**Background**

Electricians, demolition crews and small scrap dealers are paid more for bare copper than for insulated cable. Slitting jackets with a knife is slow and injures hands. They need a manual scrap wire stripping machine for the bench: the user turns a crank, the machine slits the jacket lengthwise, and the copper is peeled out.

**Goals**

- Take round wire and cable of 1.5 to 38 mm outside diameter, and small flat twin cable of about 5 x 10 mm.
- Change from one size to another with no part removed.
- Set the depth of cut by hand to 0.1 mm, and hold it.
- Keep the slit within 0.3 mm of the wire's centre line.
- Strip at least 3 m a minute of any size at 60 turns a minute.
- Need no more than 50 N at the handle on the thickest cable, which takes 800 N on the cutting edge and 300 N of pull. Thin wire takes about 100 N on the edge.
- Accept a drill with a 10 mm chuck instead of the crank.
- Let the user change the blade without opening the frame or losing its centring.
- Keep fingers away from the blade and out of the nip.

**Constraints**

- 4,000 machines a year, sold at a middle price.
- At most 5 kg, so that one person carries it to the job.
- Held near a bench's edge by four M8 bolts, on a footprint of at most 120 x 150 mm.
- A jammed wire may be met with 200 N on the handle; nothing may bend or slip.
- Dry workshops and sheds, with dust, copper chips and jacket crumbs.
- Metric standard parts.
- The maker is a general metalworking firm with saws, lathes, machining centres, presses, sheet metal and welding. Its regular suppliers cast, forge, extrude, mould plastics and rubber, sinter, cut sheet, harden, grind and plate.

# The design

## What the cable asks for

The thickest cable sets the forces and the thinnest sets the accuracy. At 38 mm the edge is pushed up with 800 N and the jacket needs 300 N of pull. At 1.5 mm the edge must stay centred and stop just short of whatever carries the wire.

| Choice | Taken | Alternative | Why it loses |
|---|---|---|---|
| Moving the wire | cranked, toothed roller under a free-turning blade | pulling the wire by hand past a fixed knife | 300 N in the hand, against 50 N allowed |
| Many sizes | one V groove behind a panel with four openings that slides up and down | openings side by side, each with its own groove | 39 + 15 + 10 + 4 = 68 mm before any webs, and the blade must move sideways and be centred again |
| Depth | screw | spring pressing the blade | a spring sets force, so depth follows the jacket's hardness |
| Frame | four aluminium plates | the same plates in steel | 665 cm³ x 7.85 g = 5.2 kg for the frame alone |
| Frame | four plates | one casting | guideways and bearing seats face each other 64 mm apart, where a cutter hardly reaches |

## One groove for every wire

Two toothed cones meet at their small ends and form a 90° groove, 21 mm in diameter at the root and 44 mm at the rim. It centres round wire of any size under the edge. Cable thicker than about 32 mm rests on the rims, anything thinner on the flanks. Separate cones let a pointed mill run out past the small end of each flank; in a one-piece roller it would hit the opposite flank.

The crank drives the roller 1:1. On the thickest cable the handle takes 300 N x 22 / 163 = 40 N. A 120 mm crank would take 55 N. The thinnest wire touches the roller at a radius of 11 mm, so 60 turns a minute pull 4.1 m. No gears are needed.

The panel's openings are 39 mm, 15 mm, a leaning slot for flat cable, and 4 mm. Ticks on panel and left upright show the four heights. Thick wire lies higher in the groove, so the two larger round openings each have a second, short tick. A side knob clamps the panel's tongue in its groove.

## Setting and holding the depth

An M12 screw in the top plate moves a carrier that slides between the uprights. At 1.75 mm a turn, 0.1 mm is 21° of the knob, or 11 mm at its 60 mm rim. Pushing down 800 N takes about 1.6 N m (thread and shoulder friction at 0.15), or 53 N at the rim. The thread's lead angle of 3° is well below its friction angle, so it locks itself; a lock nut stops creep.

The screw's shoulder pushes the carrier down through a washer, and a second washer on its tip lifts it. The cut always pushes upwards, so the 0.4 mm of play between them does not alter the depth.

Downwards, the carrier lands on the ends of its guideways with the edge 0.7 mm above the groove's root. A 1.5 mm wire stands 1.8 mm high there, so it is still cut. The knob cannot drive the edge into the teeth.

## Keeping the edge over the groove

The blade sits on a plain land of a hollow arbor, against a nut that is tightened on the land's shoulder. The arbor turns on two flanged bushes over a fixed axle. Shims picked at assembly centre the edge. Sideways, the slides allow 0.08 mm at the edge, the arbor 0.05, the shaft 0.05 and the shim step 0.05: 0.23 mm in all, before the bearings' own axial clearance.

To change the blade, the user winds the carrier right up, takes off the rear guard and slackens the axle's set screw. The axle then leaves through 9 mm holes in the uprights. The left nut and the shims, put back on their own sides, keep the edge's place.

## A frame that opens flat

Each upright is 13 mm thick: a 9 mm bearing seat and a 4 mm floor on the left. The floors of the two seats hold the roller in both directions. A shim behind the right bearing leaves 0.1 mm of end play, so the frame cannot preload the bearings. A 1 mm spigot on base and top plate locates both uprights by their guideways.

The top plate is 18 mm thick, which with the spigot gives the screw 19 mm of thread. Bending is small: 800 N x 77 / 4 = 15.4 N m on 68 x 18 mm beside the thread, or 4 MPa.

## Materials and processes at 4,000 a year

| Pieces | Material | Process | What it asks of the shape |
|---|---|---|---|
| Base, uprights, top plate, feed panel | aluminium 6061-T6 | milled from flat bar | working faces open to the cutter, round guideway ends |
| Crank arm | aluminium 6061-T6 | milled, hexagon broached | a through hole |
| Blade carrier | aluminium A356 | gravity die cast, then milled | 2° draft, 6 mm web, 1.5 mm stock on the slides |
| Roller cones | steel C45 | turned, teeth milled, flanks induction hardened | flutes open at both ends |
| Drive shaft | steel C45 | turned, milled, seats ground | centre holes |
| Depth screw, blade axle | steel C45 | thread cut by die head; axle hardened and ground | plain round forms |
| Arbor, blade nuts, grip spindle | 11SMnPb30 | turned | thread reliefs on the arbor |
| Blade | tool steel O1, 58 HRC | cut from strip, hardened, ground | bevels ground last |
| Drill adapter | 42CrMo4 | turned, milled, broached | chip room below the socket |
| Knobs, grip | phenolic | press moulded | draft; inserts for the threads |
| Top knob's insert | brass C360 | turned | a groove to key it |
| Guards | 3 mm acrylic | laser cut | round corners |

Bought parts are two 6002-2Z bearings, two sintered bushes, shims, washers, nuts and screws. Most screws that turn or shake carry a locking patch.

## Order of assembly

1. Screw the cones to the shaft, press the left upright's bearing on, then the right bearing. Slide the right upright over it, with its shim in the seat.
2. Screw the uprights to the base, gauge the end play and slide the panel in from above.
3. Build the blade on its arbor. Fasten the depth screw's tip in the carrier, run the screw through the top plate and pin the arbor in.
4. Lower this head into the frame and screw it down.
5. Fit nuts, knobs, guards, crank and grip.

## Check against the brief

| Target | Verdict |
|---|---|
| Round wire, 1.5 to 38 mm | met for straight cable: 39 mm opening, 1.4 mm free under the front guard; the edge rises to 145 mm above the bench, the cable's top is at 111 |
| Flat twin | to be tested: it leans on one flank of the groove |
| No part removed to change size | met; the panel's handle must keep it so behind the tunnel |
| Depth to 0.1 mm | met: 21° of the knob, held by the lock nut |
| Slit within 0.3 mm | to be tested; the plays add up to 0.23 mm, before the bearings' own axial clearance. That must be added from the bearing maker's data, and the shaft's end play cut if the sum passes 0.3 |
| 3 m a minute | met: 4.1 m on the thinnest wire, without slip |
| 50 N at the handle | met: 40 N, plus a few newtons of friction |
| 200 N on a jam | missed: 32.6 N m gives about 52 MPa in the arm and 103 MPa of shear at the shaft's hexagon, but each cone's set screw sees 16.3 N m / 2.4 mm = 6.8 kN, which even over its whole 4.8 mm tip is 376 MPa, above the yield of normalised C45 (about 340). Before release a key, not yet in the model, must drive the cones |
| 10 mm chuck | met: 9.8 mm over the shank's corners |
| Blade change | met, frame closed: the 8 mm axle leaves through 9 mm holes, and the left nut and shims keep the centring |
| Fingers kept out | missed: the guards cover the blade from above, but a finger passes the 39 mm opening, the gap under the raised panel and the outlet below the rear guard. Before release, clear fixed tunnels must enclose the panel's whole front and the outlet, keep the reach distances in ISO 13857 and be tried with the thickest cable, and a handle outside must move the panel; the tunnels make the machine longer and thin wire harder to thread. The model still lacks both the tunnels and this handle |
| 5 kg | met: about 3.6 kg, of which 1.8 is frame plates; the tunnels and the panel's handle may add 1.4 |
| Footprint, four M8 bolts | met: 100 x 120 mm, 9 mm holes; the tunnels will overhang the base |
| Middle price | not costed; the pieces must be priced at 4,000 a year, and the buyer asked for a figure to hold them to |

I accept three other weak spots. Full blade travel of 78.8 mm takes 45 turns. The crank reaches 123 mm below the bench top, so it must overhang the edge. Flat cable has only one slot size. A fourth stays open: the guideways are open to dust and need grease weekly, which holds chips and crumbs. They must get wipers, which the model lacks, and a wear trial in such dirt.

design.py (build123d, millimetres) builds the pieces and their assembly, and ends with product, the parts list, where each made piece names the folder of its shop programs. Its other words: bodies: what moves as one, the first standing still; joins: how the copies of a body hold; joints: a tree, each at 0 in the pose drawn; after: joints that move first; holds_by: the pair that keeps a setting, or hand, or load; stops: copies that meet at the end of a range; loops: pins that close a linkage; order: each copy with the way it comes from, and how far; show: about six seconds of the product at work; stands: false if it is held, hung or bolted down; mounted: what a wall, door or bench holds; comes_out: pulls right out; beside: lies by the product; edge: stands at a table's edge; yearly: how many are made in a year; spec: the ratings, loads, sizes and flows of such a product.

FILE: design.py
"""Hand-cranked scrap wire stripper with a sliding feed panel, for wire of 1.5 to 38 mm."""
import math

from build123d import *


PITCH = {4: 0.7, 5: 0.8, 6: 1, 8: 1.25, 12: 1.75}  # ISO metric coarse
CORE = {4: 3.3, 5: 4.2, 6: 5, 8: 6.8, 12: 10.2}  # tap drills

# Frame
BASE_W, BASE_T, BASE_R = 100, 16, 5
BASE_D, FRAME_D = 120, 80  # depths
BENCH_HOLE, BENCH_X, BENCH_Y = 9, 72, 100  # for M8 bench bolts
INSIDE, SIDE_T, SIDE_H, TOP_T = 64, 13, 198, 18
FRAME_W = INSIDE + 2 * SIDE_T
TOP_Z = BASE_T + SIDE_H
BOLT_X, BOLT_Y = INSIDE + SIDE_T, 42  # M6 frame screws
BOLT_HOLE, BOLT_SINK_D, BOLT_SINK, BOLT_THREAD = 6.6, 11, 7, 18
FIT = 0.04  # play of a running or slip fit
WAY_DEPTH = 3  # of guideway and groove
WAY_W, WAY_R, WAY_SPAN = 28, 6, INSIDE + 2 * WAY_DEPTH  # the carrier's guideways
SPIGOT_W, SPIGOT_H, SPIGOT_R = WAY_W - FIT, 1, 2  # on base and top plate: the guideways' floors and flanks locate on it
FOOT_WAY_H = 8  # a stub of guideway that takes the base's spigot
SERVICE_HOLE = 9  # the blade's axle is pushed out through it, with the carrier wound right up
GROOVE_W, GROOVE_Y = 8, -31  # the panel's groove
SHAFT_Z, CLAMP_Z = 55, 74
BEARING_D, BEARING_OD, BEARING_W, INNER_RING_D = 15, 32, 9, 20.4  # 6002
SEAT_SHIM_BORE, SEAT_SHIM_D, SEAT_SHIM_T, SHAFT_PLAY = 22.1, 31.9, 0.2, 0.1  # DIN 988, behind the right bearing, picked at assembly to leave this end play
SEATS = {-1: (31.99, BEARING_W), 1: (32.01, BEARING_W + SEAT_SHIM_T + SHAFT_PLAY)}  # bore (M6, H7) and depth; the two floors hold the roller both ways
SEAT_THROUGH = 25  # lets a sleeve back the inner ring while the shaft is pressed in
TICK_L, TICK_W, TICK_DEPTH = 6, 1, 0.3
SCALE_Z = [86.5 - 7.5 * k for k in range(4)]

# Guards, at front and rear
GUARD_R = 2
GUARD_T, GUARD_HOLE, GUARD_THREAD = 3, 4.5, 11  # M4
OUTLET_R = 30.5  # the rear guard's arch round the thickest cable: room for its bow and its opened jacket
GUARD_H = 119.5
GUARD_Z = TOP_Z + TOP_T - GUARD_H
GUARD_SCREW_X, GUARD_SCREW_Z = 39, 119
GUARD_SCREWS = [(-GUARD_SCREW_X, GUARD_SCREW_Z), (GUARD_SCREW_X, GUARD_SCREW_Z), (0, TOP_Z + TOP_T / 2)]

# Feed panel; heights are from its foot
PANEL_W, PANEL_H, PANEL_R = 63, 97, 3
PANEL_T, PANEL_PLAY = 12, 0.2
TONGUE_SPAN, TONGUE_T = WAY_SPAN - PANEL_PLAY, GROOVE_W - PANEL_PLAY
NOTCH_X, NOTCH_H, NOTCH_R = 24, 21, 11
NOTCH_FLOOR, NOTCH_CORNER = 4, 2.5  # the floors back the tongues, where the clamp bears at the smallest opening
FEED_HOLES = [(39, 71), (15, 40), (4, 6)]  # diameter, height
SLOT_W, SLOT_L, SLOT_ANGLE, SLOT_Z = 10, 10, -55, 21  # for flat cable; length between centres
FEED_CHAMFER = 0.5
LIFTS = [0, 31.5, 16, 45.8]  # for each mark of the scale: passes wire of 10 to 33, flat cable, 3.5 to 11.5 and 1.5 to 3.5 straight into the groove
THICK_LIFTS = {0: 5, 2: 19.5}  # short ticks for the first and third mark: wire of 34 to 38 and 12.5 to 14 lies higher in the groove
LONG_TICK_L, SHORT_TICK_L = 4, 2
TICK_HEIGHTS = [*[(z - lift - BASE_T, LONG_TICK_L) for z, lift in zip(SCALE_Z, LIFTS)],
                *[(SCALE_Z[mark] - lift - BASE_T, SHORT_TICK_L) for mark, lift in THICK_LIFTS.items()]]
PANEL_TICKS = [(-NOTCH_X if height < NOTCH_H else -PANEL_W / 2, height, length) for height, length in TICK_HEIGHTS]

# Roller and shaft
ROOT_D, RIM_D = 21, 44  # a 90 degree groove
FLANK = (RIM_D - ROOT_D) / 2
CABLE_D = 38  # the thickest cable, which lies on the groove's rims
CABLE_Z = SHAFT_Z + RIM_D / 2 + math.sqrt((CABLE_D / 2) ** 2 - FLANK**2)
CONE_L, CONE_BORE, CONE_SCREW_X, CONE_CHAMFER = 29, 17, 18.5, 1
HUB_D, HUB_END = 20, INSIDE / 2  # the bearings' inner rings abut the hubs and keep the groove shut
TEETH, CUTTER_ANGLE, FLUTE_ROOT, FLUTE_RIM = 40, 60, 1, 2.2  # V flutes, so deep along the axis at root and rim that they leave crests of 0.2
JOURNAL_D, JOURNAL_FROM, JOURNAL_TO = 15.005, HUB_END - 0.5, HUB_END + 10  # shaft seat k5
LEAD_IN = 1  # from the journals up to the cones' seat
STUB_D, SHAFT_END = 14, 77
CENTRE_D, CENTRE_DEPTH = 3.5, 3  # centre holes for grinding
FLAT_DEPTH, FLAT_L = 1, 46  # for the cones' screws
DRIVE_AF, DRIVE_PLAY = 12, 0.1  # the hexagon that takes crank or adapter
DIMPLE_D, DIMPLE_FLOOR = 6.2, 5  # in one flat, for the screw of crank or adapter; its floor is measured from the axis
CONE_SCREW_L, CRANK_SCREW_L = 12, 12  # M6
CHAMFER = 0.5

# Crank
CRANK_R, ARM_T = 163, 10
ARM_W, ARM_R = 30, 4
ARM_X = SHAFT_END - ARM_T
GRIP_L, GRIP_D, GRIP_R = 75.5, 22, 2
GRIP_NECK_D, GRIP_WAIST_D, GRIP_WAIST = 16.5, 20.5, 33.5
GRIP_BORE, GRIP_SINK_D, GRIP_SINK, GRIP_PLAY = 12, 16, 20.5, 0.3
SPINDLE_D, SPINDLE_L = GRIP_BORE - GRIP_PLAY, GRIP_L - GRIP_SINK + 2 * GRIP_PLAY
SPINDLE_HEAD_D, SPINDLE_HEAD_H, SPINDLE_BORE, GRIP_SCREW_L = 15, 3, 8.5, 70  # M8

# Drill adapter
SOCKET_D, SOCKET_L, SOCKET_SCREW_L = 24, 20, 6  # the M6 set screw stays below the surface
SOCKET_PILOT_D, SOCKET_PILOT, SOCKET_MOUTH_D = 12.3, 14, 14.2  # the pilot is deeper than the hexagon, for the broach's chips
SHANK_AF, SHANK_L = 8.5, 25  # under 10 over its corners, for a 10 mm drill chuck

# Blade and carrier; the carrier's heights are from the blade's axis
BLADE_Z, BLADE_D, BLADE_T, BLADE_FLAT_D, BLADE_EDGE = 100.5, 50, 3, 35, 0.02
ARBOR_D, ARBOR_PITCH = 20, 1  # M20 x 1
BLADE_BORE, LAND_L, RELIEF_D, RELIEF_W = 22, BLADE_T - 0.2, 18.5, 1.5  # the arbor's plain land for the blade, and its threads' reliefs
BLADE_NUT_AF, BLADE_NUT_T = 30, 4.5
BUSH_BORE, BUSH_OD, BUSH_L, BUSH_FLANGE_D, BUSH_FLANGE_T = 8, 12, 12, 16, 2
BUSH_OVERSIZE, AXLE_L = 0.03, 69  # the bush is sold r6 for an H7 bore
CARRIER_TOP, CARRIER_R = 43, 10
CARRIER_T, CARRIER_FOOT = 30, 10
SLIDE_PLAY = 0.1
CARRIER_W, RUNNER_W, RUNNER_X = WAY_SPAN - SLIDE_PLAY, WAY_W - SLIDE_PLAY, 31  # machined slides
RUNNER_END, RUNNER_R = 9, WAY_R + 1  # their lower ends land on the ends of the guideways
ARCH_W, ARCH_TOP, ARCH_R = 43, 28, 16
RIB, BOSS_W, POCKET_W, POCKET_R = 4, 27, 64, 2
WEB, FLOOR_R, DRAFT, CARRIER_STOCK = 6, 1.2, 2, 1.5
LEG_GAP, PAD_TOP, THRUST_TOP = 47, 9, 11  # thrust faces for the bushes, on solid pads, milled up past the arbor's ends
SHIM_BORE, SHIM_D, SHIM_T, END_PLAY = 8.06, 14, 0.2, 0.05  # DIN 988, picked at assembly to centre the edge and leave this play
ARBOR_L = LEG_GAP - 2 * (SHIM_T + BUSH_FLANGE_T) - END_PLAY
AXLE_SCREW_X, AXLE_SCREW_L = 27.5, 10  # M4

# Depth screw and knobs
WASHER_D, WASHER_BORE, WASHER_T = 16, 8.4, 1.6  # ISO 7089 M8
WASHER_SINK_D, TIP_HOLE, BRIDGE_WEB = 16.5, 8.5, 6.4
LIFTER_D, LIFTER_BORE, LIFTER_T = 15, 5.3, 1  # ISO 7093 M5
TIP_D, TIP_PLAY, TIP_THREAD, TIP_SCREW_L = 8, 0.4, 11, 10  # M5
TIP_L = WASHER_T + BRIDGE_WEB + TIP_PLAY
SHOULDER_Z, SCREW_L = BLADE_Z + CARRIER_TOP, 138
NUT_AF, NUT_T = 18, 10.8  # ISO 4032 M12
EDGE_GAP = 0.7  # over the groove's root, with the carrier on its stop; a 1.5 wire stands 1.8 high
DOWN, UP = BLADE_Z - BLADE_D / 2 - EDGE_GAP - SHAFT_Z - ROOT_D / 2, TOP_Z - SPIGOT_H - SHOULDER_Z  # the blade's travel
WAY_END_Z = BLADE_Z - DOWN - RUNNER_END
NUT_GAP = 10.5  # more than DOWN, also with the knob run home
JAM_Z = TOP_Z + TOP_T + NUT_T + NUT_GAP
KNOB_Z = JAM_Z + NUT_T
LOBES, KNOB_DRAFT = 7, 1
TOP_KNOB = dict(d=60, hub_d=30, hub_h=18, rim_h=12.5, dome_h=6, scallop=3.5)
SIDE_KNOB = dict(d=25, hub_d=15, hub_h=9.5, rim_h=7.5, dome_h=1.5, scallop=2)
KNOB_RECESS_D, KNOB_RECESS, KNOB_PIN_D, KNOB_PIN_H = 44, 8, 10, 29  # cored from below
INSERT_D, INSERT_L, INSERT_GROOVE_D, INSERT_GROOVE_W = 18, 18, 16, 3
STUD_L, STUD_OUT = 20, 11  # M6 bolt moulded into the side knob

UPWARD = (Align.CENTER, Align.CENTER, Align.MIN)
DOWNWARD = (Align.CENTER, Align.CENTER, Align.MAX)
STANDING = (Align.CENTER, Align.MIN)


def drilled(d, thread):
    """Depth of the drilled hole under a blind thread."""
    return thread + 3 * PITCH[d]


def tapped(d, thread, at, out):
    """Cuts a blind thread at a point of the face that looks toward out."""
    with Locations(Plane(at, z_dir=out)):
        Cylinder(d / 2, thread, align=DOWNWARD, mode=Mode.SUBTRACT)
        Cylinder(CORE[d] / 2, drilled(d, thread), align=DOWNWARD, mode=Mode.SUBTRACT)


def turned(points):
    """A solid about Z from its half section, given as (radius, z)."""
    with BuildPart() as piece:
        with BuildSketch(Plane.XZ):
            Polygon(*points, align=None)
        revolve(axis=Axis.Z)
    return piece.part


def hexagon(af, height):
    """A hexagon on z = 0, its corners turned off at 30 degrees."""
    corner = af / math.sqrt(3)
    drop = (corner - af / 2) * math.tan(math.radians(30))
    with BuildPart() as piece:
        with BuildSketch():
            RegularPolygon(af / 2, 6, major_radius=False)
        extrude(amount=height)
        add(turned([(0, 0), (af / 2, 0), (corner, drop), (corner, height - drop), (af / 2, height), (0, height)]), mode=Mode.INTERSECT)
    return piece.part


def make_base():
    with BuildPart() as base:
        with BuildSketch():
            RectangleRounded(BASE_W, BASE_D, BASE_R)
        extrude(amount=BASE_T)
        with BuildSketch(Plane.XY.offset(BASE_T)):
            RectangleRounded(WAY_SPAN, SPIGOT_W, SPIGOT_R)
        extrude(amount=SPIGOT_H)
        with GridLocations(BENCH_X, BENCH_Y, 2, 2):
            Hole(BENCH_HOLE / 2)
        with Locations(Plane.XY.reverse()), GridLocations(BOLT_X, BOLT_Y, 2, 2):
            CounterBoreHole(BOLT_HOLE / 2, BOLT_SINK_D / 2, BOLT_SINK)
    return base.part


def make_top_plate():
    with BuildPart() as plate:
        Box(FRAME_W, FRAME_D, TOP_T, align=UPWARD)
        with BuildSketch():
            RectangleRounded(WAY_SPAN, SPIGOT_W, SPIGOT_R)
        extrude(amount=-SPIGOT_H)
        Hole(12 / 2)
        with Locations((0, 0, TOP_T)), GridLocations(BOLT_X, BOLT_Y, 2, 2):
            CounterBoreHole(BOLT_HOLE / 2, BOLT_SINK_D / 2, BOLT_SINK)
        for way in (-1, 1):
            tapped(4, GUARD_THREAD, (0, way * FRAME_D / 2, TOP_T / 2), (0, way, 0))
    return plate.part


def side_plate(side):
    """The upright on the left (-1) or right (1). Its origin is the middle of the inner face's lower edge."""
    inner, (seat_d, seat_depth) = Plane.YZ, SEATS[side]
    with BuildPart() as plate:
        with BuildSketch(inner):
            Rectangle(FRAME_D, SIDE_H, align=STANDING)
            with Locations((0, SHAFT_Z - BASE_T)):
                Circle(SEAT_THROUGH / 2, mode=Mode.SUBTRACT)
            with Locations((0, BLADE_Z + UP - BASE_T)):
                Circle(SERVICE_HOLE / 2, mode=Mode.SUBTRACT)
        extrude(amount=side * SIDE_T)
        with BuildSketch(inner), Locations((0, SHAFT_Z - BASE_T)):
            Circle(seat_d / 2)
        extrude(amount=side * seat_depth, mode=Mode.SUBTRACT)
        with BuildSketch(inner):
            with Locations((0, WAY_END_Z - BASE_T)):
                RectangleRounded(WAY_W, SIDE_H, WAY_R, align=STANDING)
            RectangleRounded(WAY_W, 2 * FOOT_WAY_H, WAY_R)
            with Locations((GROOVE_Y, 0)):
                Rectangle(GROOVE_W, SIDE_H, align=STANDING)
        extrude(amount=side * WAY_DEPTH, mode=Mode.SUBTRACT)
        for way in (-1, 1):
            tapped(6, BOLT_THREAD, (side * SIDE_T / 2, way * BOLT_Y / 2, 0), (0, 0, -1))
            tapped(6, BOLT_THREAD, (side * SIDE_T / 2, way * BOLT_Y / 2, SIDE_H), (0, 0, 1))
            tapped(4, GUARD_THREAD, (side * (GUARD_SCREW_X - INSIDE / 2), way * FRAME_D / 2, GUARD_SCREW_Z - BASE_T), (0, way, 0))
    return plate.part


def make_right_side_plate():
    return side_plate(1)


def make_left_side_plate():
    with BuildPart() as plate:
        add(side_plate(-1))
        with Locations(Plane((0, GROOVE_Y, CLAMP_Z - BASE_T), z_dir=(1, 0, 0))):
            Hole(6 / 2)
        with BuildSketch(Plane.XZ.offset(FRAME_D / 2)), Locations([(0, z - BASE_T) for z in SCALE_Z]):
            SlotOverall(2 * TICK_L, TICK_W)
        extrude(amount=-TICK_DEPTH, mode=Mode.SUBTRACT)
    return plate.part


def make_feed_panel():
    """Lies on its back, its foot on the x axis."""
    with BuildSketch() as notches, GridLocations(2 * (NOTCH_X + NOTCH_R), 0, 2, 1):
        SlotOverall(2 * NOTCH_H, 2 * NOTCH_R, rotation=90)
    with BuildPart() as panel:
        with BuildSketch():
            Rectangle(TONGUE_SPAN, PANEL_H, align=STANDING)
        extrude(amount=TONGUE_T)
        with BuildSketch() as front:
            Rectangle(PANEL_W, PANEL_H, align=STANDING)
            fillet(front.vertices().group_by(Axis.Y)[-1], PANEL_R)
            add(notches.sketch, mode=Mode.SUBTRACT)
        extrude(amount=PANEL_T)
        with BuildSketch(Plane.XY.offset(NOTCH_FLOOR)) as pockets:
            add(notches.sketch)
            Rectangle(INSIDE, 2 * PANEL_H, mode=Mode.INTERSECT)
            fillet(pockets.vertices().group_by(Axis.Y)[-1], NOTCH_CORNER)
        extrude(amount=PANEL_T, mode=Mode.SUBTRACT)
        with BuildSketch():
            for d, height in FEED_HOLES:
                with Locations((0, height)):
                    Circle(d / 2)
            with Locations((0, SLOT_Z)):
                SlotCenterToCenter(SLOT_L, SLOT_W, rotation=SLOT_ANGLE)
        extrude(amount=PANEL_T, mode=Mode.SUBTRACT)
        for end in (0, -1):
            chamfer([e for w in panel.faces().sort_by(Axis.Z)[end].inner_wires() for e in w.edges()], FEED_CHAMFER)
        with BuildSketch(Plane.XY.offset(PANEL_T)):
            for x, height, length in PANEL_TICKS:
                with Locations((x, height)):
                    SlotOverall(2 * length, TICK_W)
        extrude(amount=-TICK_DEPTH, mode=Mode.SUBTRACT)
    return panel.part


def make_guard():
    with BuildPart() as guard:
        with BuildSketch():
            RectangleRounded(FRAME_W, GUARD_H, GUARD_R, align=STANDING)
            with Locations([(x, z - GUARD_Z) for x, z in GUARD_SCREWS]):
                Circle(GUARD_HOLE / 2, mode=Mode.SUBTRACT)
        extrude(amount=GUARD_T)
    return guard.part


def make_rear_guard():
    with BuildPart() as guard:
        add(make_guard())
        with Locations((0, CABLE_Z - GUARD_Z)):
            Cylinder(OUTLET_R, GUARD_T, align=UPWARD, mode=Mode.SUBTRACT)
    return guard.part


def make_drive_shaft():
    """Along Z, from the middle of the frame; the flat looks toward -y."""
    body, journal, stub, c = (CONE_BORE - FIT) / 2, JOURNAL_D / 2, (STUB_D - FIT) / 2, CHAMFER
    start, end = JOURNAL_FROM, JOURNAL_TO
    with BuildPart() as shaft:
        add(turned([(0, CENTRE_DEPTH - end), (CENTRE_D / 2, -end), (journal - c, -end), (journal, c - end), (journal, -start), (body, LEAD_IN - start),
                    (body, start - LEAD_IN), (journal, start), (journal, end - c), (stub, end), (stub, SHAFT_END - c), (stub - c, SHAFT_END),
                    (CENTRE_D / 2, SHAFT_END), (0, SHAFT_END - CENTRE_DEPTH)]))
        with Locations((0, -body, 0)):
            Box(CONE_BORE, 2 * FLAT_DEPTH, FLAT_L, mode=Mode.SUBTRACT)
        with BuildSketch(Plane.XY.offset(ARM_X)):
            Circle(STUB_D)
            RegularPolygon((DRIVE_AF - DRIVE_PLAY) / 2, 6, major_radius=False, mode=Mode.SUBTRACT)
        extrude(amount=ARM_T, mode=Mode.SUBTRACT)
        with Locations(Plane((0, -DIMPLE_FLOOR, ARM_X + ARM_T / 2), z_dir=(0, -1, 0))):
            Cylinder(DIMPLE_D / 2, STUB_D, align=UPWARD, mode=Mode.SUBTRACT)
    return shaft.part


def flute_path():
    """The two ends (radius, z) of a flute's bottom, past root and rim."""
    return [(ROOT_D / 2 + share * FLANK, -FLUTE_ROOT - share * (FLANK + FLUTE_RIM - FLUTE_ROOT)) for share in (-0.1, 1.15)]


def make_roller_cone():
    """Half of the toothed roller, its small end up on z = 0."""
    (r0, z0), (r1, z1) = flute_path()
    run, point, height = Vector(r1 - r0, 0, z1 - z0), math.tan(math.radians(CUTTER_ANGLE / 2)), FLUTE_RIM + 0.5
    half = height * point / math.sqrt(1 - (point * run.Z / run.X) ** 2)  # the cutter's point leaves a wider V on a slope
    with BuildPart() as flute:
        with BuildSketch(Plane.YZ.offset(r0)):
            Polygon((0, z0), (half, z0 + height), (-half, z0 + height), align=None)
        extrude(amount=run.length, dir=run.normalized())
    with BuildPart() as cone:
        add(turned([(CONE_BORE / 2, 0), (ROOT_D / 2, 0), (RIM_D / 2, -FLANK), (RIM_D / 2, CONE_CHAMFER - CONE_L),
                    (RIM_D / 2 - CONE_CHAMFER, -CONE_L), (HUB_D / 2, -CONE_L), (HUB_D / 2, -HUB_END), (CONE_BORE / 2, -HUB_END)]))
        with PolarLocations(0, TEETH, start_angle=180 / TEETH):
            add(flute.part, mode=Mode.SUBTRACT)
        with Locations(Plane((0, 0, -CONE_SCREW_X), z_dir=(0, -1, 0))):
            Cylinder(6 / 2, RIM_D, align=UPWARD, mode=Mode.SUBTRACT)
    return cone.part


def make_crank_arm():
    """Lies flat along X, the shaft's hole at the origin."""
    with BuildPart() as arm:
        with BuildSketch():
            with Locations((CRANK_R / 2, 0)):
                RectangleRounded(CRANK_R + ARM_W, ARM_W, ARM_R)
            RegularPolygon(DRIVE_AF / 2, 6, major_radius=False, mode=Mode.SUBTRACT)
        extrude(amount=ARM_T)
        with Locations((CRANK_R, 0)):
            Hole(8 / 2)
        with Locations(Plane((0, 0, ARM_T / 2), z_dir=(0, -1, 0))):
            Cylinder(6 / 2, ARM_W, align=UPWARD, mode=Mode.SUBTRACT)
    return arm.part


def make_grip():
    sink = GRIP_L - GRIP_SINK
    lean = GRIP_SINK * math.tan(math.radians(KNOB_DRAFT))
    with BuildPart() as grip:
        with BuildSketch(Plane.XZ) as half:
            with BuildLine():
                outer = Polyline((GRIP_NECK_D / 2, 0), (GRIP_BORE / 2, 0), (GRIP_BORE / 2, sink), (GRIP_SINK_D / 2, sink),
                                 (GRIP_SINK_D / 2 + lean, GRIP_L), (GRIP_D / 2, GRIP_L), (GRIP_WAIST_D / 2, GRIP_WAIST))
                TangentArc(outer @ 1, outer @ 0, tangent=outer % 1)
            make_face()
            fillet(half.vertices().sort_by(Axis.X)[-1], GRIP_R)
        revolve(axis=Axis.Z)
    return grip.part


def make_grip_spindle():
    """A flanged sleeve, which its screw clamps to the arm over a washer."""
    bore, body, head, top = SPINDLE_BORE / 2, SPINDLE_D / 2, SPINDLE_HEAD_D / 2, SPINDLE_L + SPINDLE_HEAD_H
    return turned([(bore, 0), (body, 0), (body, SPINDLE_L), (head, SPINDLE_L), (head, top), (bore, top)])


def make_drill_adapter():
    """A socket for the shaft's hexagon, kept on by a set screw in the shaft's dimple. Its mouth is on z = 0."""
    with BuildPart() as adapter:
        Cylinder(SOCKET_D / 2, SOCKET_L, align=UPWARD)
        chamfer(adapter.edges().filter_by(GeomType.CIRCLE), CHAMFER)
        with BuildSketch(Plane.XY.offset(SOCKET_L)):
            RegularPolygon(SHANK_AF / 2, 6, major_radius=False)
        extrude(amount=SHANK_L)
        Cylinder(SOCKET_PILOT_D / 2, SOCKET_PILOT, align=UPWARD, mode=Mode.SUBTRACT)
        Cone(SOCKET_MOUTH_D / 2, 0, SOCKET_MOUTH_D / 2, align=UPWARD, mode=Mode.SUBTRACT)
        with BuildSketch():
            RegularPolygon(DRIVE_AF / 2, 6, major_radius=False)
        extrude(amount=ARM_T, mode=Mode.SUBTRACT)
        with Locations(Plane((0, 0, ARM_T / 2), z_dir=(0, 1, 0))):
            Cylinder(6 / 2, SOCKET_D, align=UPWARD, mode=Mode.SUBTRACT)
    return adapter.part


def carrier_casting(stock=0):
    """The carrier as cast, parted on z = 0, with stock on its two slides. The blade's axis is X."""
    width, height = CARRIER_W + 2 * stock, CARRIER_TOP + CARRIER_FOOT
    with BuildPart() as casting:
        with BuildSketch() as outline:
            with Locations((0, -CARRIER_FOOT)):
                Rectangle(width, height, align=STANDING)
            fillet(outline.vertices().group_by(Axis.Y)[-1], CARRIER_R + stock)
            RectangleRounded(ARCH_W, 2 * ARCH_TOP, ARCH_R, mode=Mode.SUBTRACT)
            fillet(outline.vertices().group_by(Axis.Y)[0], POCKET_R)
        extrude(amount=CARRIER_T / 2, taper=DRAFT)
        with BuildSketch(Plane.XY.offset(CARRIER_T / 2)) as pockets:
            RectangleRounded(POCKET_W, 2 * (CARRIER_TOP - RIB), CARRIER_R - RIB)
            RectangleRounded(ARCH_W + 2 * RIB, 2 * (ARCH_TOP + RIB), ARCH_R + RIB, mode=Mode.SUBTRACT)
            Rectangle(BOSS_W, 2 * height, mode=Mode.SUBTRACT)
            with Locations((0, PAD_TOP)):
                Rectangle(width, height, align=(Align.CENTER, Align.MAX), mode=Mode.SUBTRACT)
            corners = pockets.vertices().filter_by(lambda v: abs(abs(v.X) - BOSS_W / 2) < 0.01 or v.Y < PAD_TOP + 0.01)
            fillet(corners, POCKET_R)
        extrude(amount=(WEB - CARRIER_T) / 2, taper=DRAFT, mode=Mode.SUBTRACT)
        fillet(casting.edges().filter_by_position(Axis.Z, WEB / 2 - 0.01, WEB / 2 + 0.01), FLOOR_R)
        mirror(about=Plane.XY)
    return casting.part


def make_blade_carrier():
    with BuildPart() as carrier:
        add(carrier_casting(CARRIER_STOCK))
        Box(CARRIER_W, 4 * CARRIER_TOP, CARRIER_T, mode=Mode.INTERSECT)
        for side in (-1, 1):
            with BuildSketch(Plane.YZ.offset(side * RUNNER_X)):
                Rectangle(2 * CARRIER_TOP, 2 * CARRIER_T)
                with Locations((CARRIER_TOP - RUNNER_END, 0)):
                    RectangleRounded(2 * CARRIER_TOP, RUNNER_W, RUNNER_R, mode=Mode.SUBTRACT)
            extrude(amount=CARRIER_W / 2, dir=(side, 0, 0), mode=Mode.SUBTRACT)
        with Locations((0, THRUST_TOP)):
            Box(LEG_GAP, CARRIER_TOP, CARRIER_T, align=(Align.CENTER, Align.MAX, Align.CENTER), mode=Mode.SUBTRACT)
        with Locations(Plane.YZ):
            Hole(BUSH_BORE / 2)
        with Locations(Plane((0, CARRIER_TOP, 0), z_dir=(0, 1, 0))):
            CounterBoreHole(TIP_HOLE / 2, WASHER_SINK_D / 2, WASHER_T)
        with Locations(Plane((0, CARRIER_TOP - WASHER_T - BRIDGE_WEB, 0), z_dir=(0, -1, 0))):
            Cylinder(WASHER_SINK_D / 2, ARCH_TOP, align=UPWARD, mode=Mode.SUBTRACT)
        with Locations((AXLE_SCREW_X, 0)):
            Cylinder(4 / 2, CARRIER_T, align=DOWNWARD, mode=Mode.SUBTRACT)
    return carrier.part


def make_blade():
    bore, flat, rim = BLADE_BORE / 2, BLADE_FLAT_D / 2, BLADE_D / 2
    half = [(bore, BLADE_T / 2), (flat, BLADE_T / 2), (rim, BLADE_EDGE / 2)]
    return turned(half + [(r, -z) for r, z in reversed(half)])


def make_blade_nut():
    with BuildPart() as nut:
        add(hexagon(BLADE_NUT_AF, BLADE_NUT_T))
        Hole(ARBOR_D / 2)
    return nut.part


def make_blade_arbor():
    """The left nut seats on the land's shoulder and places the blade; the right nut clamps it."""
    crest, relief, land, end = ARBOR_D / 2, RELIEF_D / 2, (BLADE_BORE - FIT) / 2, ARBOR_L / 2
    left, right = [[(land, z), (relief, z), (relief, z + way * RELIEF_W), (crest, z + way * RELIEF_W), (crest, way * (end - ARBOR_PITCH)),
                    (crest - ARBOR_PITCH, way * end), (0, way * end)] for way, z in ((-1, -BLADE_T / 2), (1, LAND_L - BLADE_T / 2))]
    with BuildPart() as arbor:
        add(turned(left[::-1] + right))
        Hole(BUSH_OD / 2)
        chamfer(arbor.edges().filter_by(GeomType.CIRCLE).group_by(SortBy.RADIUS)[0], CHAMFER)
    return arbor.part


def make_blade_axle():
    with BuildPart() as axle:
        Cylinder((BUSH_BORE - FIT) / 2, AXLE_L)
        chamfer(axle.edges().filter_by(GeomType.CIRCLE), CHAMFER)
    return axle.part


def make_depth_screw():
    """M12 above the shoulder on z = 0; the tip below it turns in the carrier."""
    with BuildPart() as screw:
        add(turned([(0, -TIP_L), (TIP_D / 2, -TIP_L), (TIP_D / 2, 0), (6, 0), (6, SCREW_L - 1), (5, SCREW_L), (0, SCREW_L)]))
        tapped(5, TIP_THREAD, (0, 0, -TIP_L), (0, 0, -1))
    return screw.part


def star_knob(d, hub_d, hub_h, rim_h, dome_h, scallop):
    """A lobed, domed knob whose hub stands on z = 0. The mould parts under the lobes."""
    lean, height, cutter = math.tan(math.radians(KNOB_DRAFT)), rim_h + dome_h, 0.16 * d
    with BuildPart() as knob:
        with BuildSketch(Plane.XZ):
            with BuildLine():
                outline = Polyline((0, hub_h + height), (0, 0), (hub_d / 2 - lean * hub_h, 0), (hub_d / 2, hub_h), (d / 2, hub_h), (d / 2 - lean * rim_h, hub_h + rim_h))
                TangentArc(outline @ 0, outline @ 1, tangent=(1, 0))
            make_face()
        revolve(axis=Axis.Z)
        with Locations((0, 0, hub_h)), PolarLocations(d / 2 - scallop + cutter, LOBES, start_angle=360 / LOBES / 2):
            Cone(cutter, cutter + lean * height, height, align=UPWARD, mode=Mode.SUBTRACT)
        fillet(knob.edges().filter_by(GeomType.BSPLINE).filter_by(lambda e: abs((e % 0.5).Z) > 0.99), d / 15)
        fillet(knob.faces().sort_by(Axis.Z)[-1].outer_wire().edges(), d / 50)
    return knob.part


def make_knob_insert():
    """Bush, M12 inside, keyed into the knob by its groove and a knurl."""
    outer, groove, low, high = INSERT_D / 2, INSERT_GROOVE_D / 2, (INSERT_L - INSERT_GROOVE_W) / 2, (INSERT_L + INSERT_GROOVE_W) / 2
    return turned([(6, 0), (outer, 0), (outer, low), (groove, low), (groove, high), (outer, high), (outer, INSERT_L), (6, INSERT_L)])


def make_top_knob():
    with BuildPart() as knob:
        add(star_knob(**TOP_KNOB))
        with BuildSketch(Plane.XY.offset(TOP_KNOB["hub_h"])):
            Circle(KNOB_RECESS_D / 2)
            Circle(TOP_KNOB["hub_d"] / 2, mode=Mode.SUBTRACT)
        extrude(amount=KNOB_RECESS, taper=DRAFT, mode=Mode.SUBTRACT)
        add(make_knob_insert(), mode=Mode.SUBTRACT)
        Cylinder(12 / 2, INSERT_L, align=UPWARD, mode=Mode.SUBTRACT)
        with BuildSketch(Plane.XY.offset(INSERT_L)):
            Circle(KNOB_PIN_D / 2)
        extrude(amount=KNOB_PIN_H - INSERT_L, taper=DRAFT, mode=Mode.SUBTRACT)
    return knob.part


def make_side_knob():
    with BuildPart() as knob:
        add(star_knob(**SIDE_KNOB))
        with Locations((0, 0, STUD_L - STUD_OUT)):
            add(make_knob_stud(), mode=Mode.SUBTRACT)
    return knob.part


# Standard parts

def shank(d, length):
    """Half section of a screw's shank under z = 0, with its chamfered tip."""
    return [(0, -length), (0.4 * d, -length), (d / 2, 0.1 * d - length), (d / 2, 0)]


def socket_screw(d, length, key, head_d=None):
    """ISO 4762 cap screw, or without a head an ISO 4026 set screw."""
    top = d if head_d else 0
    head = [(head_d / 2, 0), (head_d / 2, 0.9 * d), (head_d / 2 - 0.1 * d, d)] if head_d else []
    with BuildPart() as screw:
        add(turned([*shank(d, length), *head, (0, top)]))
        with BuildSketch(Plane.XY.offset(top)):
            RegularPolygon(key / 2, 6, major_radius=False)
        extrude(amount=-0.55 * d, mode=Mode.SUBTRACT)
    return screw.part


def make_knob_stud():
    with BuildPart() as bolt:
        add(hexagon(10, 4))
        add(turned([*shank(6, STUD_L), (0, 0)]))
    return bolt.part


def make_nut():
    with BuildPart() as nut:
        add(hexagon(NUT_AF, NUT_T))
        Hole(12 / 2)
    return nut.part


def ring(bore, outside, height):
    return turned([(bore / 2, 0), (outside / 2, 0), (outside / 2, height), (bore / 2, height)])


def make_bush():
    bore, body, flange, end = BUSH_BORE / 2, (BUSH_OD + BUSH_OVERSIZE) / 2, BUSH_FLANGE_D / 2, BUSH_FLANGE_T - BUSH_L
    return turned([(bore, end), (body, end), (body, 0), (flange, 0), (flange, BUSH_FLANGE_T), (bore, BUSH_FLANGE_T)])


def along_x(x, y, z, way=1):
    """Lays a piece's z axis along +x or -x; its y stays y."""
    return Location((x, y, z), (0, way * 90, 0))


def facing(x, y, z, way=-1):
    """Points a piece's z axis to the front (-1) or the back (1); its y points up."""
    return Location(Plane((x, y, z), x_dir=(-way, 0, 0), z_dir=(0, way, 0)))


SIDES = (-1, 1)
GRIP_Z, SPINDLE_X = SHAFT_Z + CRANK_R, SHAFT_END + WASHER_T
ADAPTER_Y = BASE_D / 2 + SOCKET_D
PANEL_X = PANEL_PLAY / 2  # clamped against the right groove's floor
STUD_TIP_X = PANEL_X - TONGUE_SPAN / 2
LIFTER_Z = SHOULDER_Z - TIP_L - LIFTER_T
BOLTS = [(x * BOLT_X / 2, y * BOLT_Y / 2) for x in SIDES for y in SIDES]

if __name__ == "__main__":
    frame_screw, guard_screw = socket_screw(6, 25, 5, 10), socket_screw(4, 12, 3, 7)
    cone, nut, blade_nut, bush = make_roller_cone(), make_nut(), make_blade_nut(), make_bush()
    washer, shim = ring(WASHER_BORE, WASHER_D, WASHER_T), ring(SHIM_BORE, SHIM_D, SHIM_T)
    inner_ring, outer_ring = ring(BEARING_D, INNER_RING_D, BEARING_W), ring(INNER_RING_D + 0.2, BEARING_OD, BEARING_W)
    cone_screw = socket_screw(6, CONE_SCREW_L, 3)
    assembly = Compound(children=[
        Location() * make_base(),  # Base-1
        Location((-INSIDE / 2, 0, BASE_T)) * make_left_side_plate(),  # Left side plate-1
        Location((INSIDE / 2, 0, BASE_T)) * make_right_side_plate(),  # Right side plate-1
        Location((0, 0, TOP_Z)) * make_top_plate(),  # Top plate-1
        *[Location((x, y, BOLT_SINK), (180, 0, 0)) * frame_screw for x, y in BOLTS],  # Frame screw
        *[Location((x, y, TOP_Z + TOP_T - BOLT_SINK)) * frame_screw for x, y in BOLTS],  # Frame screw
        facing(0, -FRAME_D / 2, GUARD_Z) * make_guard(),  # Guard-1
        facing(0, FRAME_D / 2, GUARD_Z, 1) * make_rear_guard(),  # Rear guard-1
        *[facing(x, s * (FRAME_D / 2 + GUARD_T), z, s) * guard_screw for s in SIDES for x, z in GUARD_SCREWS],  # Guard screw
        facing(PANEL_X, GROOVE_Y + TONGUE_T / 2, BASE_T) * make_feed_panel(),  # Feed panel-1
        along_x(STUD_TIP_X - STUD_OUT, GROOVE_Y, CLAMP_Z, -1) * make_side_knob(),  # Side knob-1
        along_x(STUD_TIP_X - STUD_L, GROOVE_Y, CLAMP_Z, -1) * make_knob_stud(),  # Knob stud-1
        *[along_x(s * INSIDE / 2, 0, SHAFT_Z, s) * outer_ring for s in SIDES],  # Bearing outer ring
        *[along_x(s * INSIDE / 2, 0, SHAFT_Z, s) * inner_ring for s in SIDES],  # Bearing inner ring
        along_x(INSIDE / 2 + BEARING_W + SHAFT_PLAY, 0, SHAFT_Z) * ring(SEAT_SHIM_BORE, SEAT_SHIM_D, SEAT_SHIM_T),  # Bearing shim-1
        along_x(0, 0, SHAFT_Z) * make_drive_shaft(),  # Drive shaft-1
        *[along_x(0, 0, SHAFT_Z, -s) * cone for s in SIDES],  # Roller cone
        *[facing(s * CONE_SCREW_X, FLAT_DEPTH - (CONE_BORE - FIT) / 2 - CONE_SCREW_L, SHAFT_Z) * cone_screw for s in SIDES],  # Cone screw
        along_x(SHAFT_END, 0, SHAFT_Z, -1) * make_crank_arm(),  # Crank arm-1
        facing(ARM_X + ARM_T / 2, -DIMPLE_FLOOR - CRANK_SCREW_L, SHAFT_Z) * socket_screw(6, CRANK_SCREW_L, 5, 10),  # Crank screw-1
        along_x(SHAFT_END, 0, GRIP_Z) * washer,  # Grip washer-1
        along_x(SPINDLE_X, 0, GRIP_Z) * make_grip_spindle(),  # Grip spindle-1
        along_x(SPINDLE_X + SPINDLE_L + SPINDLE_HEAD_H, 0, GRIP_Z) * socket_screw(8, GRIP_SCREW_L, 6, 13),  # Grip screw-1
        along_x(SPINDLE_X + GRIP_PLAY, 0, GRIP_Z) * make_grip(),  # Grip-1
        facing(0, 0, BLADE_Z) * make_blade_carrier(),  # Blade carrier-1
        along_x(0, 0, BLADE_Z) * make_blade_axle(),  # Blade axle-1
        facing(AXLE_SCREW_X, (BUSH_BORE - FIT) / 2 + AXLE_SCREW_L, BLADE_Z, 1) * socket_screw(4, AXLE_SCREW_L, 2),  # Axle screw-1
        along_x(0, 0, BLADE_Z) * make_blade_arbor(),  # Blade arbor-1
        *[along_x(s * ARBOR_L / 2, 0, BLADE_Z, s) * bush for s in SIDES],  # Bush
        *[along_x(s * LEG_GAP / 2, 0, BLADE_Z, -s) * shim for s in SIDES],  # Shim
        along_x(0, 0, BLADE_Z) * make_blade(),  # Blade-1
        *[along_x(s * BLADE_T / 2, 0, BLADE_Z, s) * blade_nut for s in SIDES],  # Blade nut
        Location((0, 0, SHOULDER_Z)) * make_depth_screw(),  # Depth screw-1
        Location((0, 0, SHOULDER_Z - WASHER_T)) * washer,  # Tip washer-1
        Location((0, 0, LIFTER_Z)) * ring(LIFTER_BORE, LIFTER_D, LIFTER_T),  # Lifting washer-1
        Location((0, 0, LIFTER_Z), (180, 0, 0)) * socket_screw(5, TIP_SCREW_L, 4, 8.5),  # Tip screw-1
        Location((0, 0, TOP_Z + TOP_T), (0, 0, 25)) * nut,  # Lock nut-1
        Location((0, 0, JAM_Z), (0, 0, 30)) * nut,  # Jam nut-1
        Location((0, 0, KNOB_Z)) * make_knob_insert(),  # Knob insert-1
        Location((0, 0, KNOB_Z), (0, 0, -90)) * make_top_knob(),  # Top knob-1
        along_x(-SOCKET_L, ADAPTER_Y, SOCKET_D / 2) * make_drill_adapter(),  # Drill adapter-1
        facing(ARM_T / 2 - SOCKET_L, ADAPTER_Y + SOCKET_D / 2, SOCKET_D / 2, 1) * socket_screw(6, SOCKET_SCREW_L, 3),  # Adapter screw-1
    ])


def made(name, material, finish, **more):
    return {name: {"folder": name.lower().replace(" ", "_"), "material": material, "finish": finish, **more}}


def thread(d, z0, z1, male=True, pitch=None):
    return {"threads": [{"male": male, "d": d, "pitch": pitch or PITCH[d], "from": [0, 0, z0], "to": [0, 0, z1]}]}


def copies(name, *numbers):
    return [f"{name}-{n}" for n in numbers]


def put(names, way, travel):
    return {"put": names if isinstance(names, list) else [names], "from": way, "travel": travel}


ALUMINIUM, FREE_CUTTING = "aluminium 6061-T6", "free-cutting steel 11SMnPb30"
BRIGHT, BLACK, ZINC = "aluminium", "blackened steel", "zinc steel"
BEARING, PATCH = "ball bearing 6002-2Z/C3, shielded, 15 x 32 x 9", "with locking patch DIN 267-28"
LEFT, RIGHT, FRONT, BACK, BELOW, ABOVE = [-1, 0, 0], [1, 0, 0], [0, -1, 0], [0, 1, 0], [0, 0, -1], [0, 0, 1]
TURN = 360 / PITCH[12]  # degrees of the top knob for a millimetre
LOOSE = 360  # degrees that free the panel

product = {
    "name": "Manual scrap wire stripper",
    "yearly": 4000,
    "pieces": {
        **made("Base", ALUMINIUM, BRIGHT),
        **made("Left side plate", ALUMINIUM, BRIGHT),
        **made("Right side plate", ALUMINIUM, BRIGHT),
        **made("Top plate", ALUMINIUM, BRIGHT, **thread(12, -SPIGOT_H, TOP_T, male=False)),
        **made("Feed panel", ALUMINIUM, BRIGHT),
        **made("Crank arm", ALUMINIUM, BRIGHT, threads=[{"male": False, "d": 8, "pitch": PITCH[8], "from": [CRANK_R, 0, 0], "to": [CRANK_R, 0, ARM_T]}]),
        **made("Blade carrier", "aluminium A356", BRIGHT),
        **made("Guard", "acrylic", "clear"),
        **made("Rear guard", "acrylic", "clear"),
        **made("Drive shaft", "steel C45", BLACK),
        **made("Roller cone", "steel C45", BLACK),
        **made("Blade", "tool steel O1", "steel"),
        **made("Blade nut", FREE_CUTTING, ZINC, **thread(ARBOR_D, 0, BLADE_NUT_T, male=False, pitch=ARBOR_PITCH)),
        **made("Blade arbor", FREE_CUTTING, BLACK, threads=[{"male": True, "d": ARBOR_D, "pitch": ARBOR_PITCH, "from": [0, 0, z], "to": [0, 0, end]}
                                                            for z, end in ((-BLADE_T / 2 - RELIEF_W, -ARBOR_L / 2), (LAND_L - BLADE_T / 2 + RELIEF_W, ARBOR_L / 2))]),
        **made("Blade axle", "steel C45", "steel"),
        **made("Depth screw", "steel C45", BLACK, **thread(12, 0, SCREW_L)),
        **made("Knob insert", "brass C360", "brass", **thread(12, 0, INSERT_L, male=False)),  # knurled, drawn plain
        **made("Top knob", "bakelite", "black plastic"),
        **made("Side knob", "bakelite", "black plastic"),
        **made("Grip", "bakelite", "black plastic"),
        **made("Grip spindle", FREE_CUTTING, ZINC),
        **made("Drill adapter", "alloy steel 42CrMo4", ZINC),
        "Frame screw": {"bought": "ISO4762 M6x25"},
        "Guard screw": {"bought": f"ISO4762 M4x12 {PATCH}", "finish": "nickel"},
        "Crank screw": {"bought": f"ISO4762 M6x{CRANK_SCREW_L} {PATCH}", "finish": ZINC},
        "Grip screw": {"bought": f"ISO4762 M8x{GRIP_SCREW_L} {PATCH}"},
        "Tip screw": {"bought": f"ISO4762 M5x{TIP_SCREW_L} {PATCH}"},
        "Cone screw": {"bought": f"ISO4026 M6x{CONE_SCREW_L} {PATCH}"},
        "Axle screw": {"bought": f"ISO4026 M4x{AXLE_SCREW_L} {PATCH}"},
        "Adapter screw": {"bought": f"ISO4026 M6x{SOCKET_SCREW_L}"},
        "Knob stud": {"bought": f"ISO4017 M6x{STUD_L}"},
        "Lock nut": {"bought": "ISO4032 M12", "finish": ZINC},
        "Jam nut": {"bought": "ISO4032 M12", "finish": ZINC},
        "Tip washer": {"bought": "ISO7089 M8"},
        "Grip washer": {"bought": "ISO7089 M8", "finish": BLACK},
        "Shim": {"bought": "shim ring 8 x 14 x 0.2, steel, DIN 988", "material": "steel strip, cold rolled", "finish": "steel", "grams": 0.16},
        "Bearing shim": {"bought": "shim ring 22 x 32 x 0.2, steel, DIN 988", "material": "steel strip, cold rolled", "finish": "steel", "grams": 0.65},
        "Lifting washer": {"bought": "large or penny washer ISO7093 M5, 15 x 1, zinc steel", "material": "mild steel", "finish": ZINC, "grams": 1.2},
        "Bearing outer ring": {"bought": BEARING, "material": "bearing steel 100Cr6", "finish": "steel", "grams": 20},
        "Bearing inner ring": {"bought": BEARING, "material": "bearing steel 100Cr6", "finish": "steel", "grams": 11},
        "Bush": {"bought": "flanged sintered bush 8 x 12 x 12, flange 16 x 2", "material": "sintered bronze SINT-A50, oil-soaked", "finish": "bronze", "grams": 6.1},
    },
    "bodies": {
        "frame": ["Base-1"],
        "roller": ["Drive shaft-1", *copies("Roller cone", 1, 2), *copies("Cone screw", 1, 2), *copies("Bearing inner ring", 1, 2),
                   "Crank arm-1", "Crank screw-1", "Grip washer-1", "Grip spindle-1", "Grip screw-1"],
        "grip": ["Grip-1"],
        "screw": ["Depth screw-1", "Lifting washer-1", "Tip screw-1", "Jam nut-1", "Knob insert-1", "Top knob-1"],
        "lock nut": ["Lock nut-1"],
        "carrier": ["Blade carrier-1", "Blade axle-1", "Axle screw-1", "Tip washer-1", *copies("Shim", 1, 2)],
        "blade": ["Blade arbor-1", "Blade-1", *copies("Blade nut", 1, 2), *copies("Bush", 1, 2)],
        "panel": ["Feed panel-1"],
        "side knob": ["Side knob-1", "Knob stud-1"],
    },
    "joins": [
        ["Bearing outer ring-1", "Left side plate-1", "press"],
        *[[name, "Drive shaft-1", "press"] for name in copies("Bearing inner ring", 1, 2)],
        *[[name, "Blade arbor-1", "press"] for name in copies("Bush", 1, 2)],
        ["Top knob-1", "Knob insert-1", "overmould"],
        ["Side knob-1", "Knob stud-1", "overmould"],
    ],
    "joints": [
        {"name": "crank", "type": "hinge", "on": "frame", "moves": "roller", "at": [0, 0, SHAFT_Z], "axis": LEFT, "holds_by": "hand"},
        {"name": "grip", "type": "hinge", "on": "roller", "moves": "grip", "at": [SHAFT_END, 0, GRIP_Z], "axis": RIGHT},
        {"name": "depth", "type": "screw", "on": "frame", "moves": "screw", "at": [0, 0, TOP_Z], "axis": ABOVE, "pitch": PITCH[12],
         "range": [-DOWN * TURN, UP * TURN], "after": {"lock": NUT_GAP * TURN}, "holds_by": ["Lock nut-1", "Top plate-1"]},
        {"name": "lock", "type": "screw", "on": "screw", "moves": "lock nut", "at": [0, 0, TOP_Z], "axis": ABOVE, "pitch": PITCH[12],
         "range": [-UP * TURN, NUT_GAP * TURN], "after": {"depth": UP * TURN}},
        {"name": "carrier", "type": "slide", "on": "frame", "moves": "carrier", "at": [0, 0, BLADE_Z], "axis": ABOVE, "range": [-DOWN, UP]},
        {"name": "blade", "type": "hinge", "on": "carrier", "moves": "blade", "at": [0, 0, BLADE_Z], "axis": RIGHT},  # idles; the wire rolls it
        {"name": "clamp", "type": "screw", "on": "frame", "moves": "side knob", "at": [STUD_TIP_X, GROOVE_Y, CLAMP_Z], "axis": LEFT, "pitch": PITCH[6],
         "range": [0, 360 * (FRAME_W / 2 + STUD_TIP_X) / PITCH[6]], "comes_out": True},
        {"name": "panel", "type": "slide", "on": "frame", "moves": "panel", "at": [0, GROOVE_Y, CLAMP_Z], "axis": ABOVE,
         "range": [0, SIDE_H - PANEL_H], "after": {"clamp": LOOSE}, "holds_by": ["Knob stud-1", "Feed panel-1"]},
    ],
    "loops": [{"between": ["screw", "carrier"], "at": [0, 0, SHOULDER_Z], "axis": ABOVE}],
    "stops": [
        {"joint": "panel", "at": 0, "between": ["Feed panel-1", "Base-1"]},
        {"joint": "panel", "at": SIDE_H - PANEL_H, "between": ["Feed panel-1", "Top plate-1"]},
        {"joint": "depth", "at": -DOWN * TURN, "between": ["Blade carrier-1", "Left side plate-1"]},  # and the right one alike
        {"joint": "depth", "at": UP * TURN, "between": ["Blade carrier-1", "Top plate-1"]},
        {"joint": "lock", "at": -UP * TURN, "between": ["Lock nut-1", "Top plate-1"]},
        {"joint": "lock", "at": NUT_GAP * TURN, "between": ["Lock nut-1", "Jam nut-1"]},
        {"joint": "clamp", "at": 0, "between": ["Knob stud-1", "Feed panel-1"]},
    ],
    "order": [
        {"put": ["Base-1"]},
        {"group": "left upright", "steps": [{"put": ["Left side plate-1"]}, put(["Bearing inner ring-1", "Bearing outer ring-1"], RIGHT, 12)]},
        {"group": "right upright", "steps": [{"put": ["Right side plate-1"]}, put("Bearing shim-1", LEFT, 12)]},  # grease keeps the shim on the seat's floor
        {"group": "uprights", "steps": [
            {"put": ["Drive shaft-1"]},
            put("Roller cone-1", LEFT, 45), put("Roller cone-2", RIGHT, 80), put(copies("Cone screw", 1, 2), FRONT, 20),
            put("@left upright", LEFT, 15), put(["Bearing inner ring-2", "Bearing outer ring-2"], RIGHT, 48),  # each is pressed on by its inner ring
            put("@right upright", RIGHT, 48)]},
        put("@uprights", ABOVE, 20), put(copies("Frame screw", 1, 2, 3, 4), BELOW, 35),
        put("Feed panel-1", ABOVE, SIDE_H + 5),
        {"group": "cutter", "steps": [
            {"put": ["Blade arbor-1"]},
            put("Bush-1", LEFT, 12), put("Bush-2", RIGHT, 12), put("Blade nut-1", LEFT, 25), put("Blade-1", RIGHT, 25), put("Blade nut-2", RIGHT, 25)]},
        {"group": "head", "steps": [
            {"put": ["Blade carrier-1"]},
            put("Tip washer-1", ABOVE, 5), put("Depth screw-1", ABOVE, 15), put("Lifting washer-1", BELOW, 50), put("Tip screw-1", BELOW, 60),
            put("Top plate-1", ABOVE, 75),  # the screw is wound up through the plate
            put("@cutter", BELOW, 40), put(copies("Shim", 1, 2), BELOW, 20), put("Blade axle-1", LEFT, 72), put("Axle screw-1", BACK, 15)]},
        put("@head", ABOVE, 145), put(copies("Frame screw", 5, 6, 7, 8), ABOVE, 35),
        put("Lock nut-1", ABOVE, 50), put("Jam nut-1", ABOVE, 30),
        # Each knob is moulded over its insert, not put on it
        {"group": "top knob", "steps": [{"put": ["Knob insert-1"]}, put("Top knob-1", ABOVE, 20)]}, put("@top knob", ABOVE, 20),
        {"group": "side knob", "steps": [{"put": ["Knob stud-1"]}, put("Side knob-1", LEFT, 15)]}, put("@side knob", LEFT, 15),
        put("Guard-1", FRONT, 10), put(copies("Guard screw", 1, 2, 3), FRONT, 15),
        put("Rear guard-1", BACK, 10), put(copies("Guard screw", 4, 5, 6), BACK, 15),
        put("Crank arm-1", RIGHT, 15), put("Crank screw-1", FRONT, 15),
        {"group": "handle", "steps": [{"put": ["Grip-1"]}, put("Grip spindle-1", RIGHT, 80)]},
        put("Grip washer-1", RIGHT, 5), put("@handle", RIGHT, 10), put("Grip screw-1", RIGHT, 90),
        put("Drill adapter-1", ABOVE, 30), put("Adapter screw-1", BACK, 10),  # packed loose; in use it takes the crank's place
    ],
    "show": [
        {"move": {"clamp": LOOSE, "lock": 3 * TURN}, "seconds": 0.5},
        {"move": {"panel": LIFTS[3], "depth": 20 * TURN}, "seconds": 1.2},
        {"move": {"panel": LIFTS[2], "depth": -2 * TURN}, "seconds": 1.2},  # set for an 8 mm wire
        {"move": {"clamp": 0, "lock": 2 * TURN}, "seconds": 0.5},
        {"move": {"crank": 1080, "grip": 1080, "blade": 580}, "seconds": 3, "steady": True},
    ],
    "stands": False,
    "mounted": ["Base-1"],  # by four M8 bolts that suit the bench and are left out
    "beside": ["Drill adapter-1", "Adapter screw-1"],
    "edge": [1, 0, BASE_W / 2 + 5],
    "spec": {
        "size": [219, None, 301],
        "mates": [["Base-1", f"holes {BENCH_X}x{BENCH_Y}"], ["Drill adapter-1", "drill chuck 10"], ["Drive shaft-1", "shaft seat 6002"],
                  ["Left side plate-1", "housing seat 6002"], ["Right side plate-1", "housing seat 6002"]],
        "work": [{"drive": "depth", "by": "hand", "out": "carrier", "travel": UP + DOWN, "newtons": 800},
                 {"drive": "crank", "by": "arm", "out": "crank", "travel": 360, "newtons": 8000}],
        "loads": [{"on": "Blade-1", "newtons": 800, "way": ABOVE, "at": [0, 0, BLADE_Z - BLADE_D / 2]},
                  {"on": "Roller cone-1", "newtons": 800, "way": BELOW, "at": [0, 0, SHAFT_Z + ROOT_D / 2]},  # both cones share it
                  {"joint": "crank", "newton_metres": 8}],
    },
}
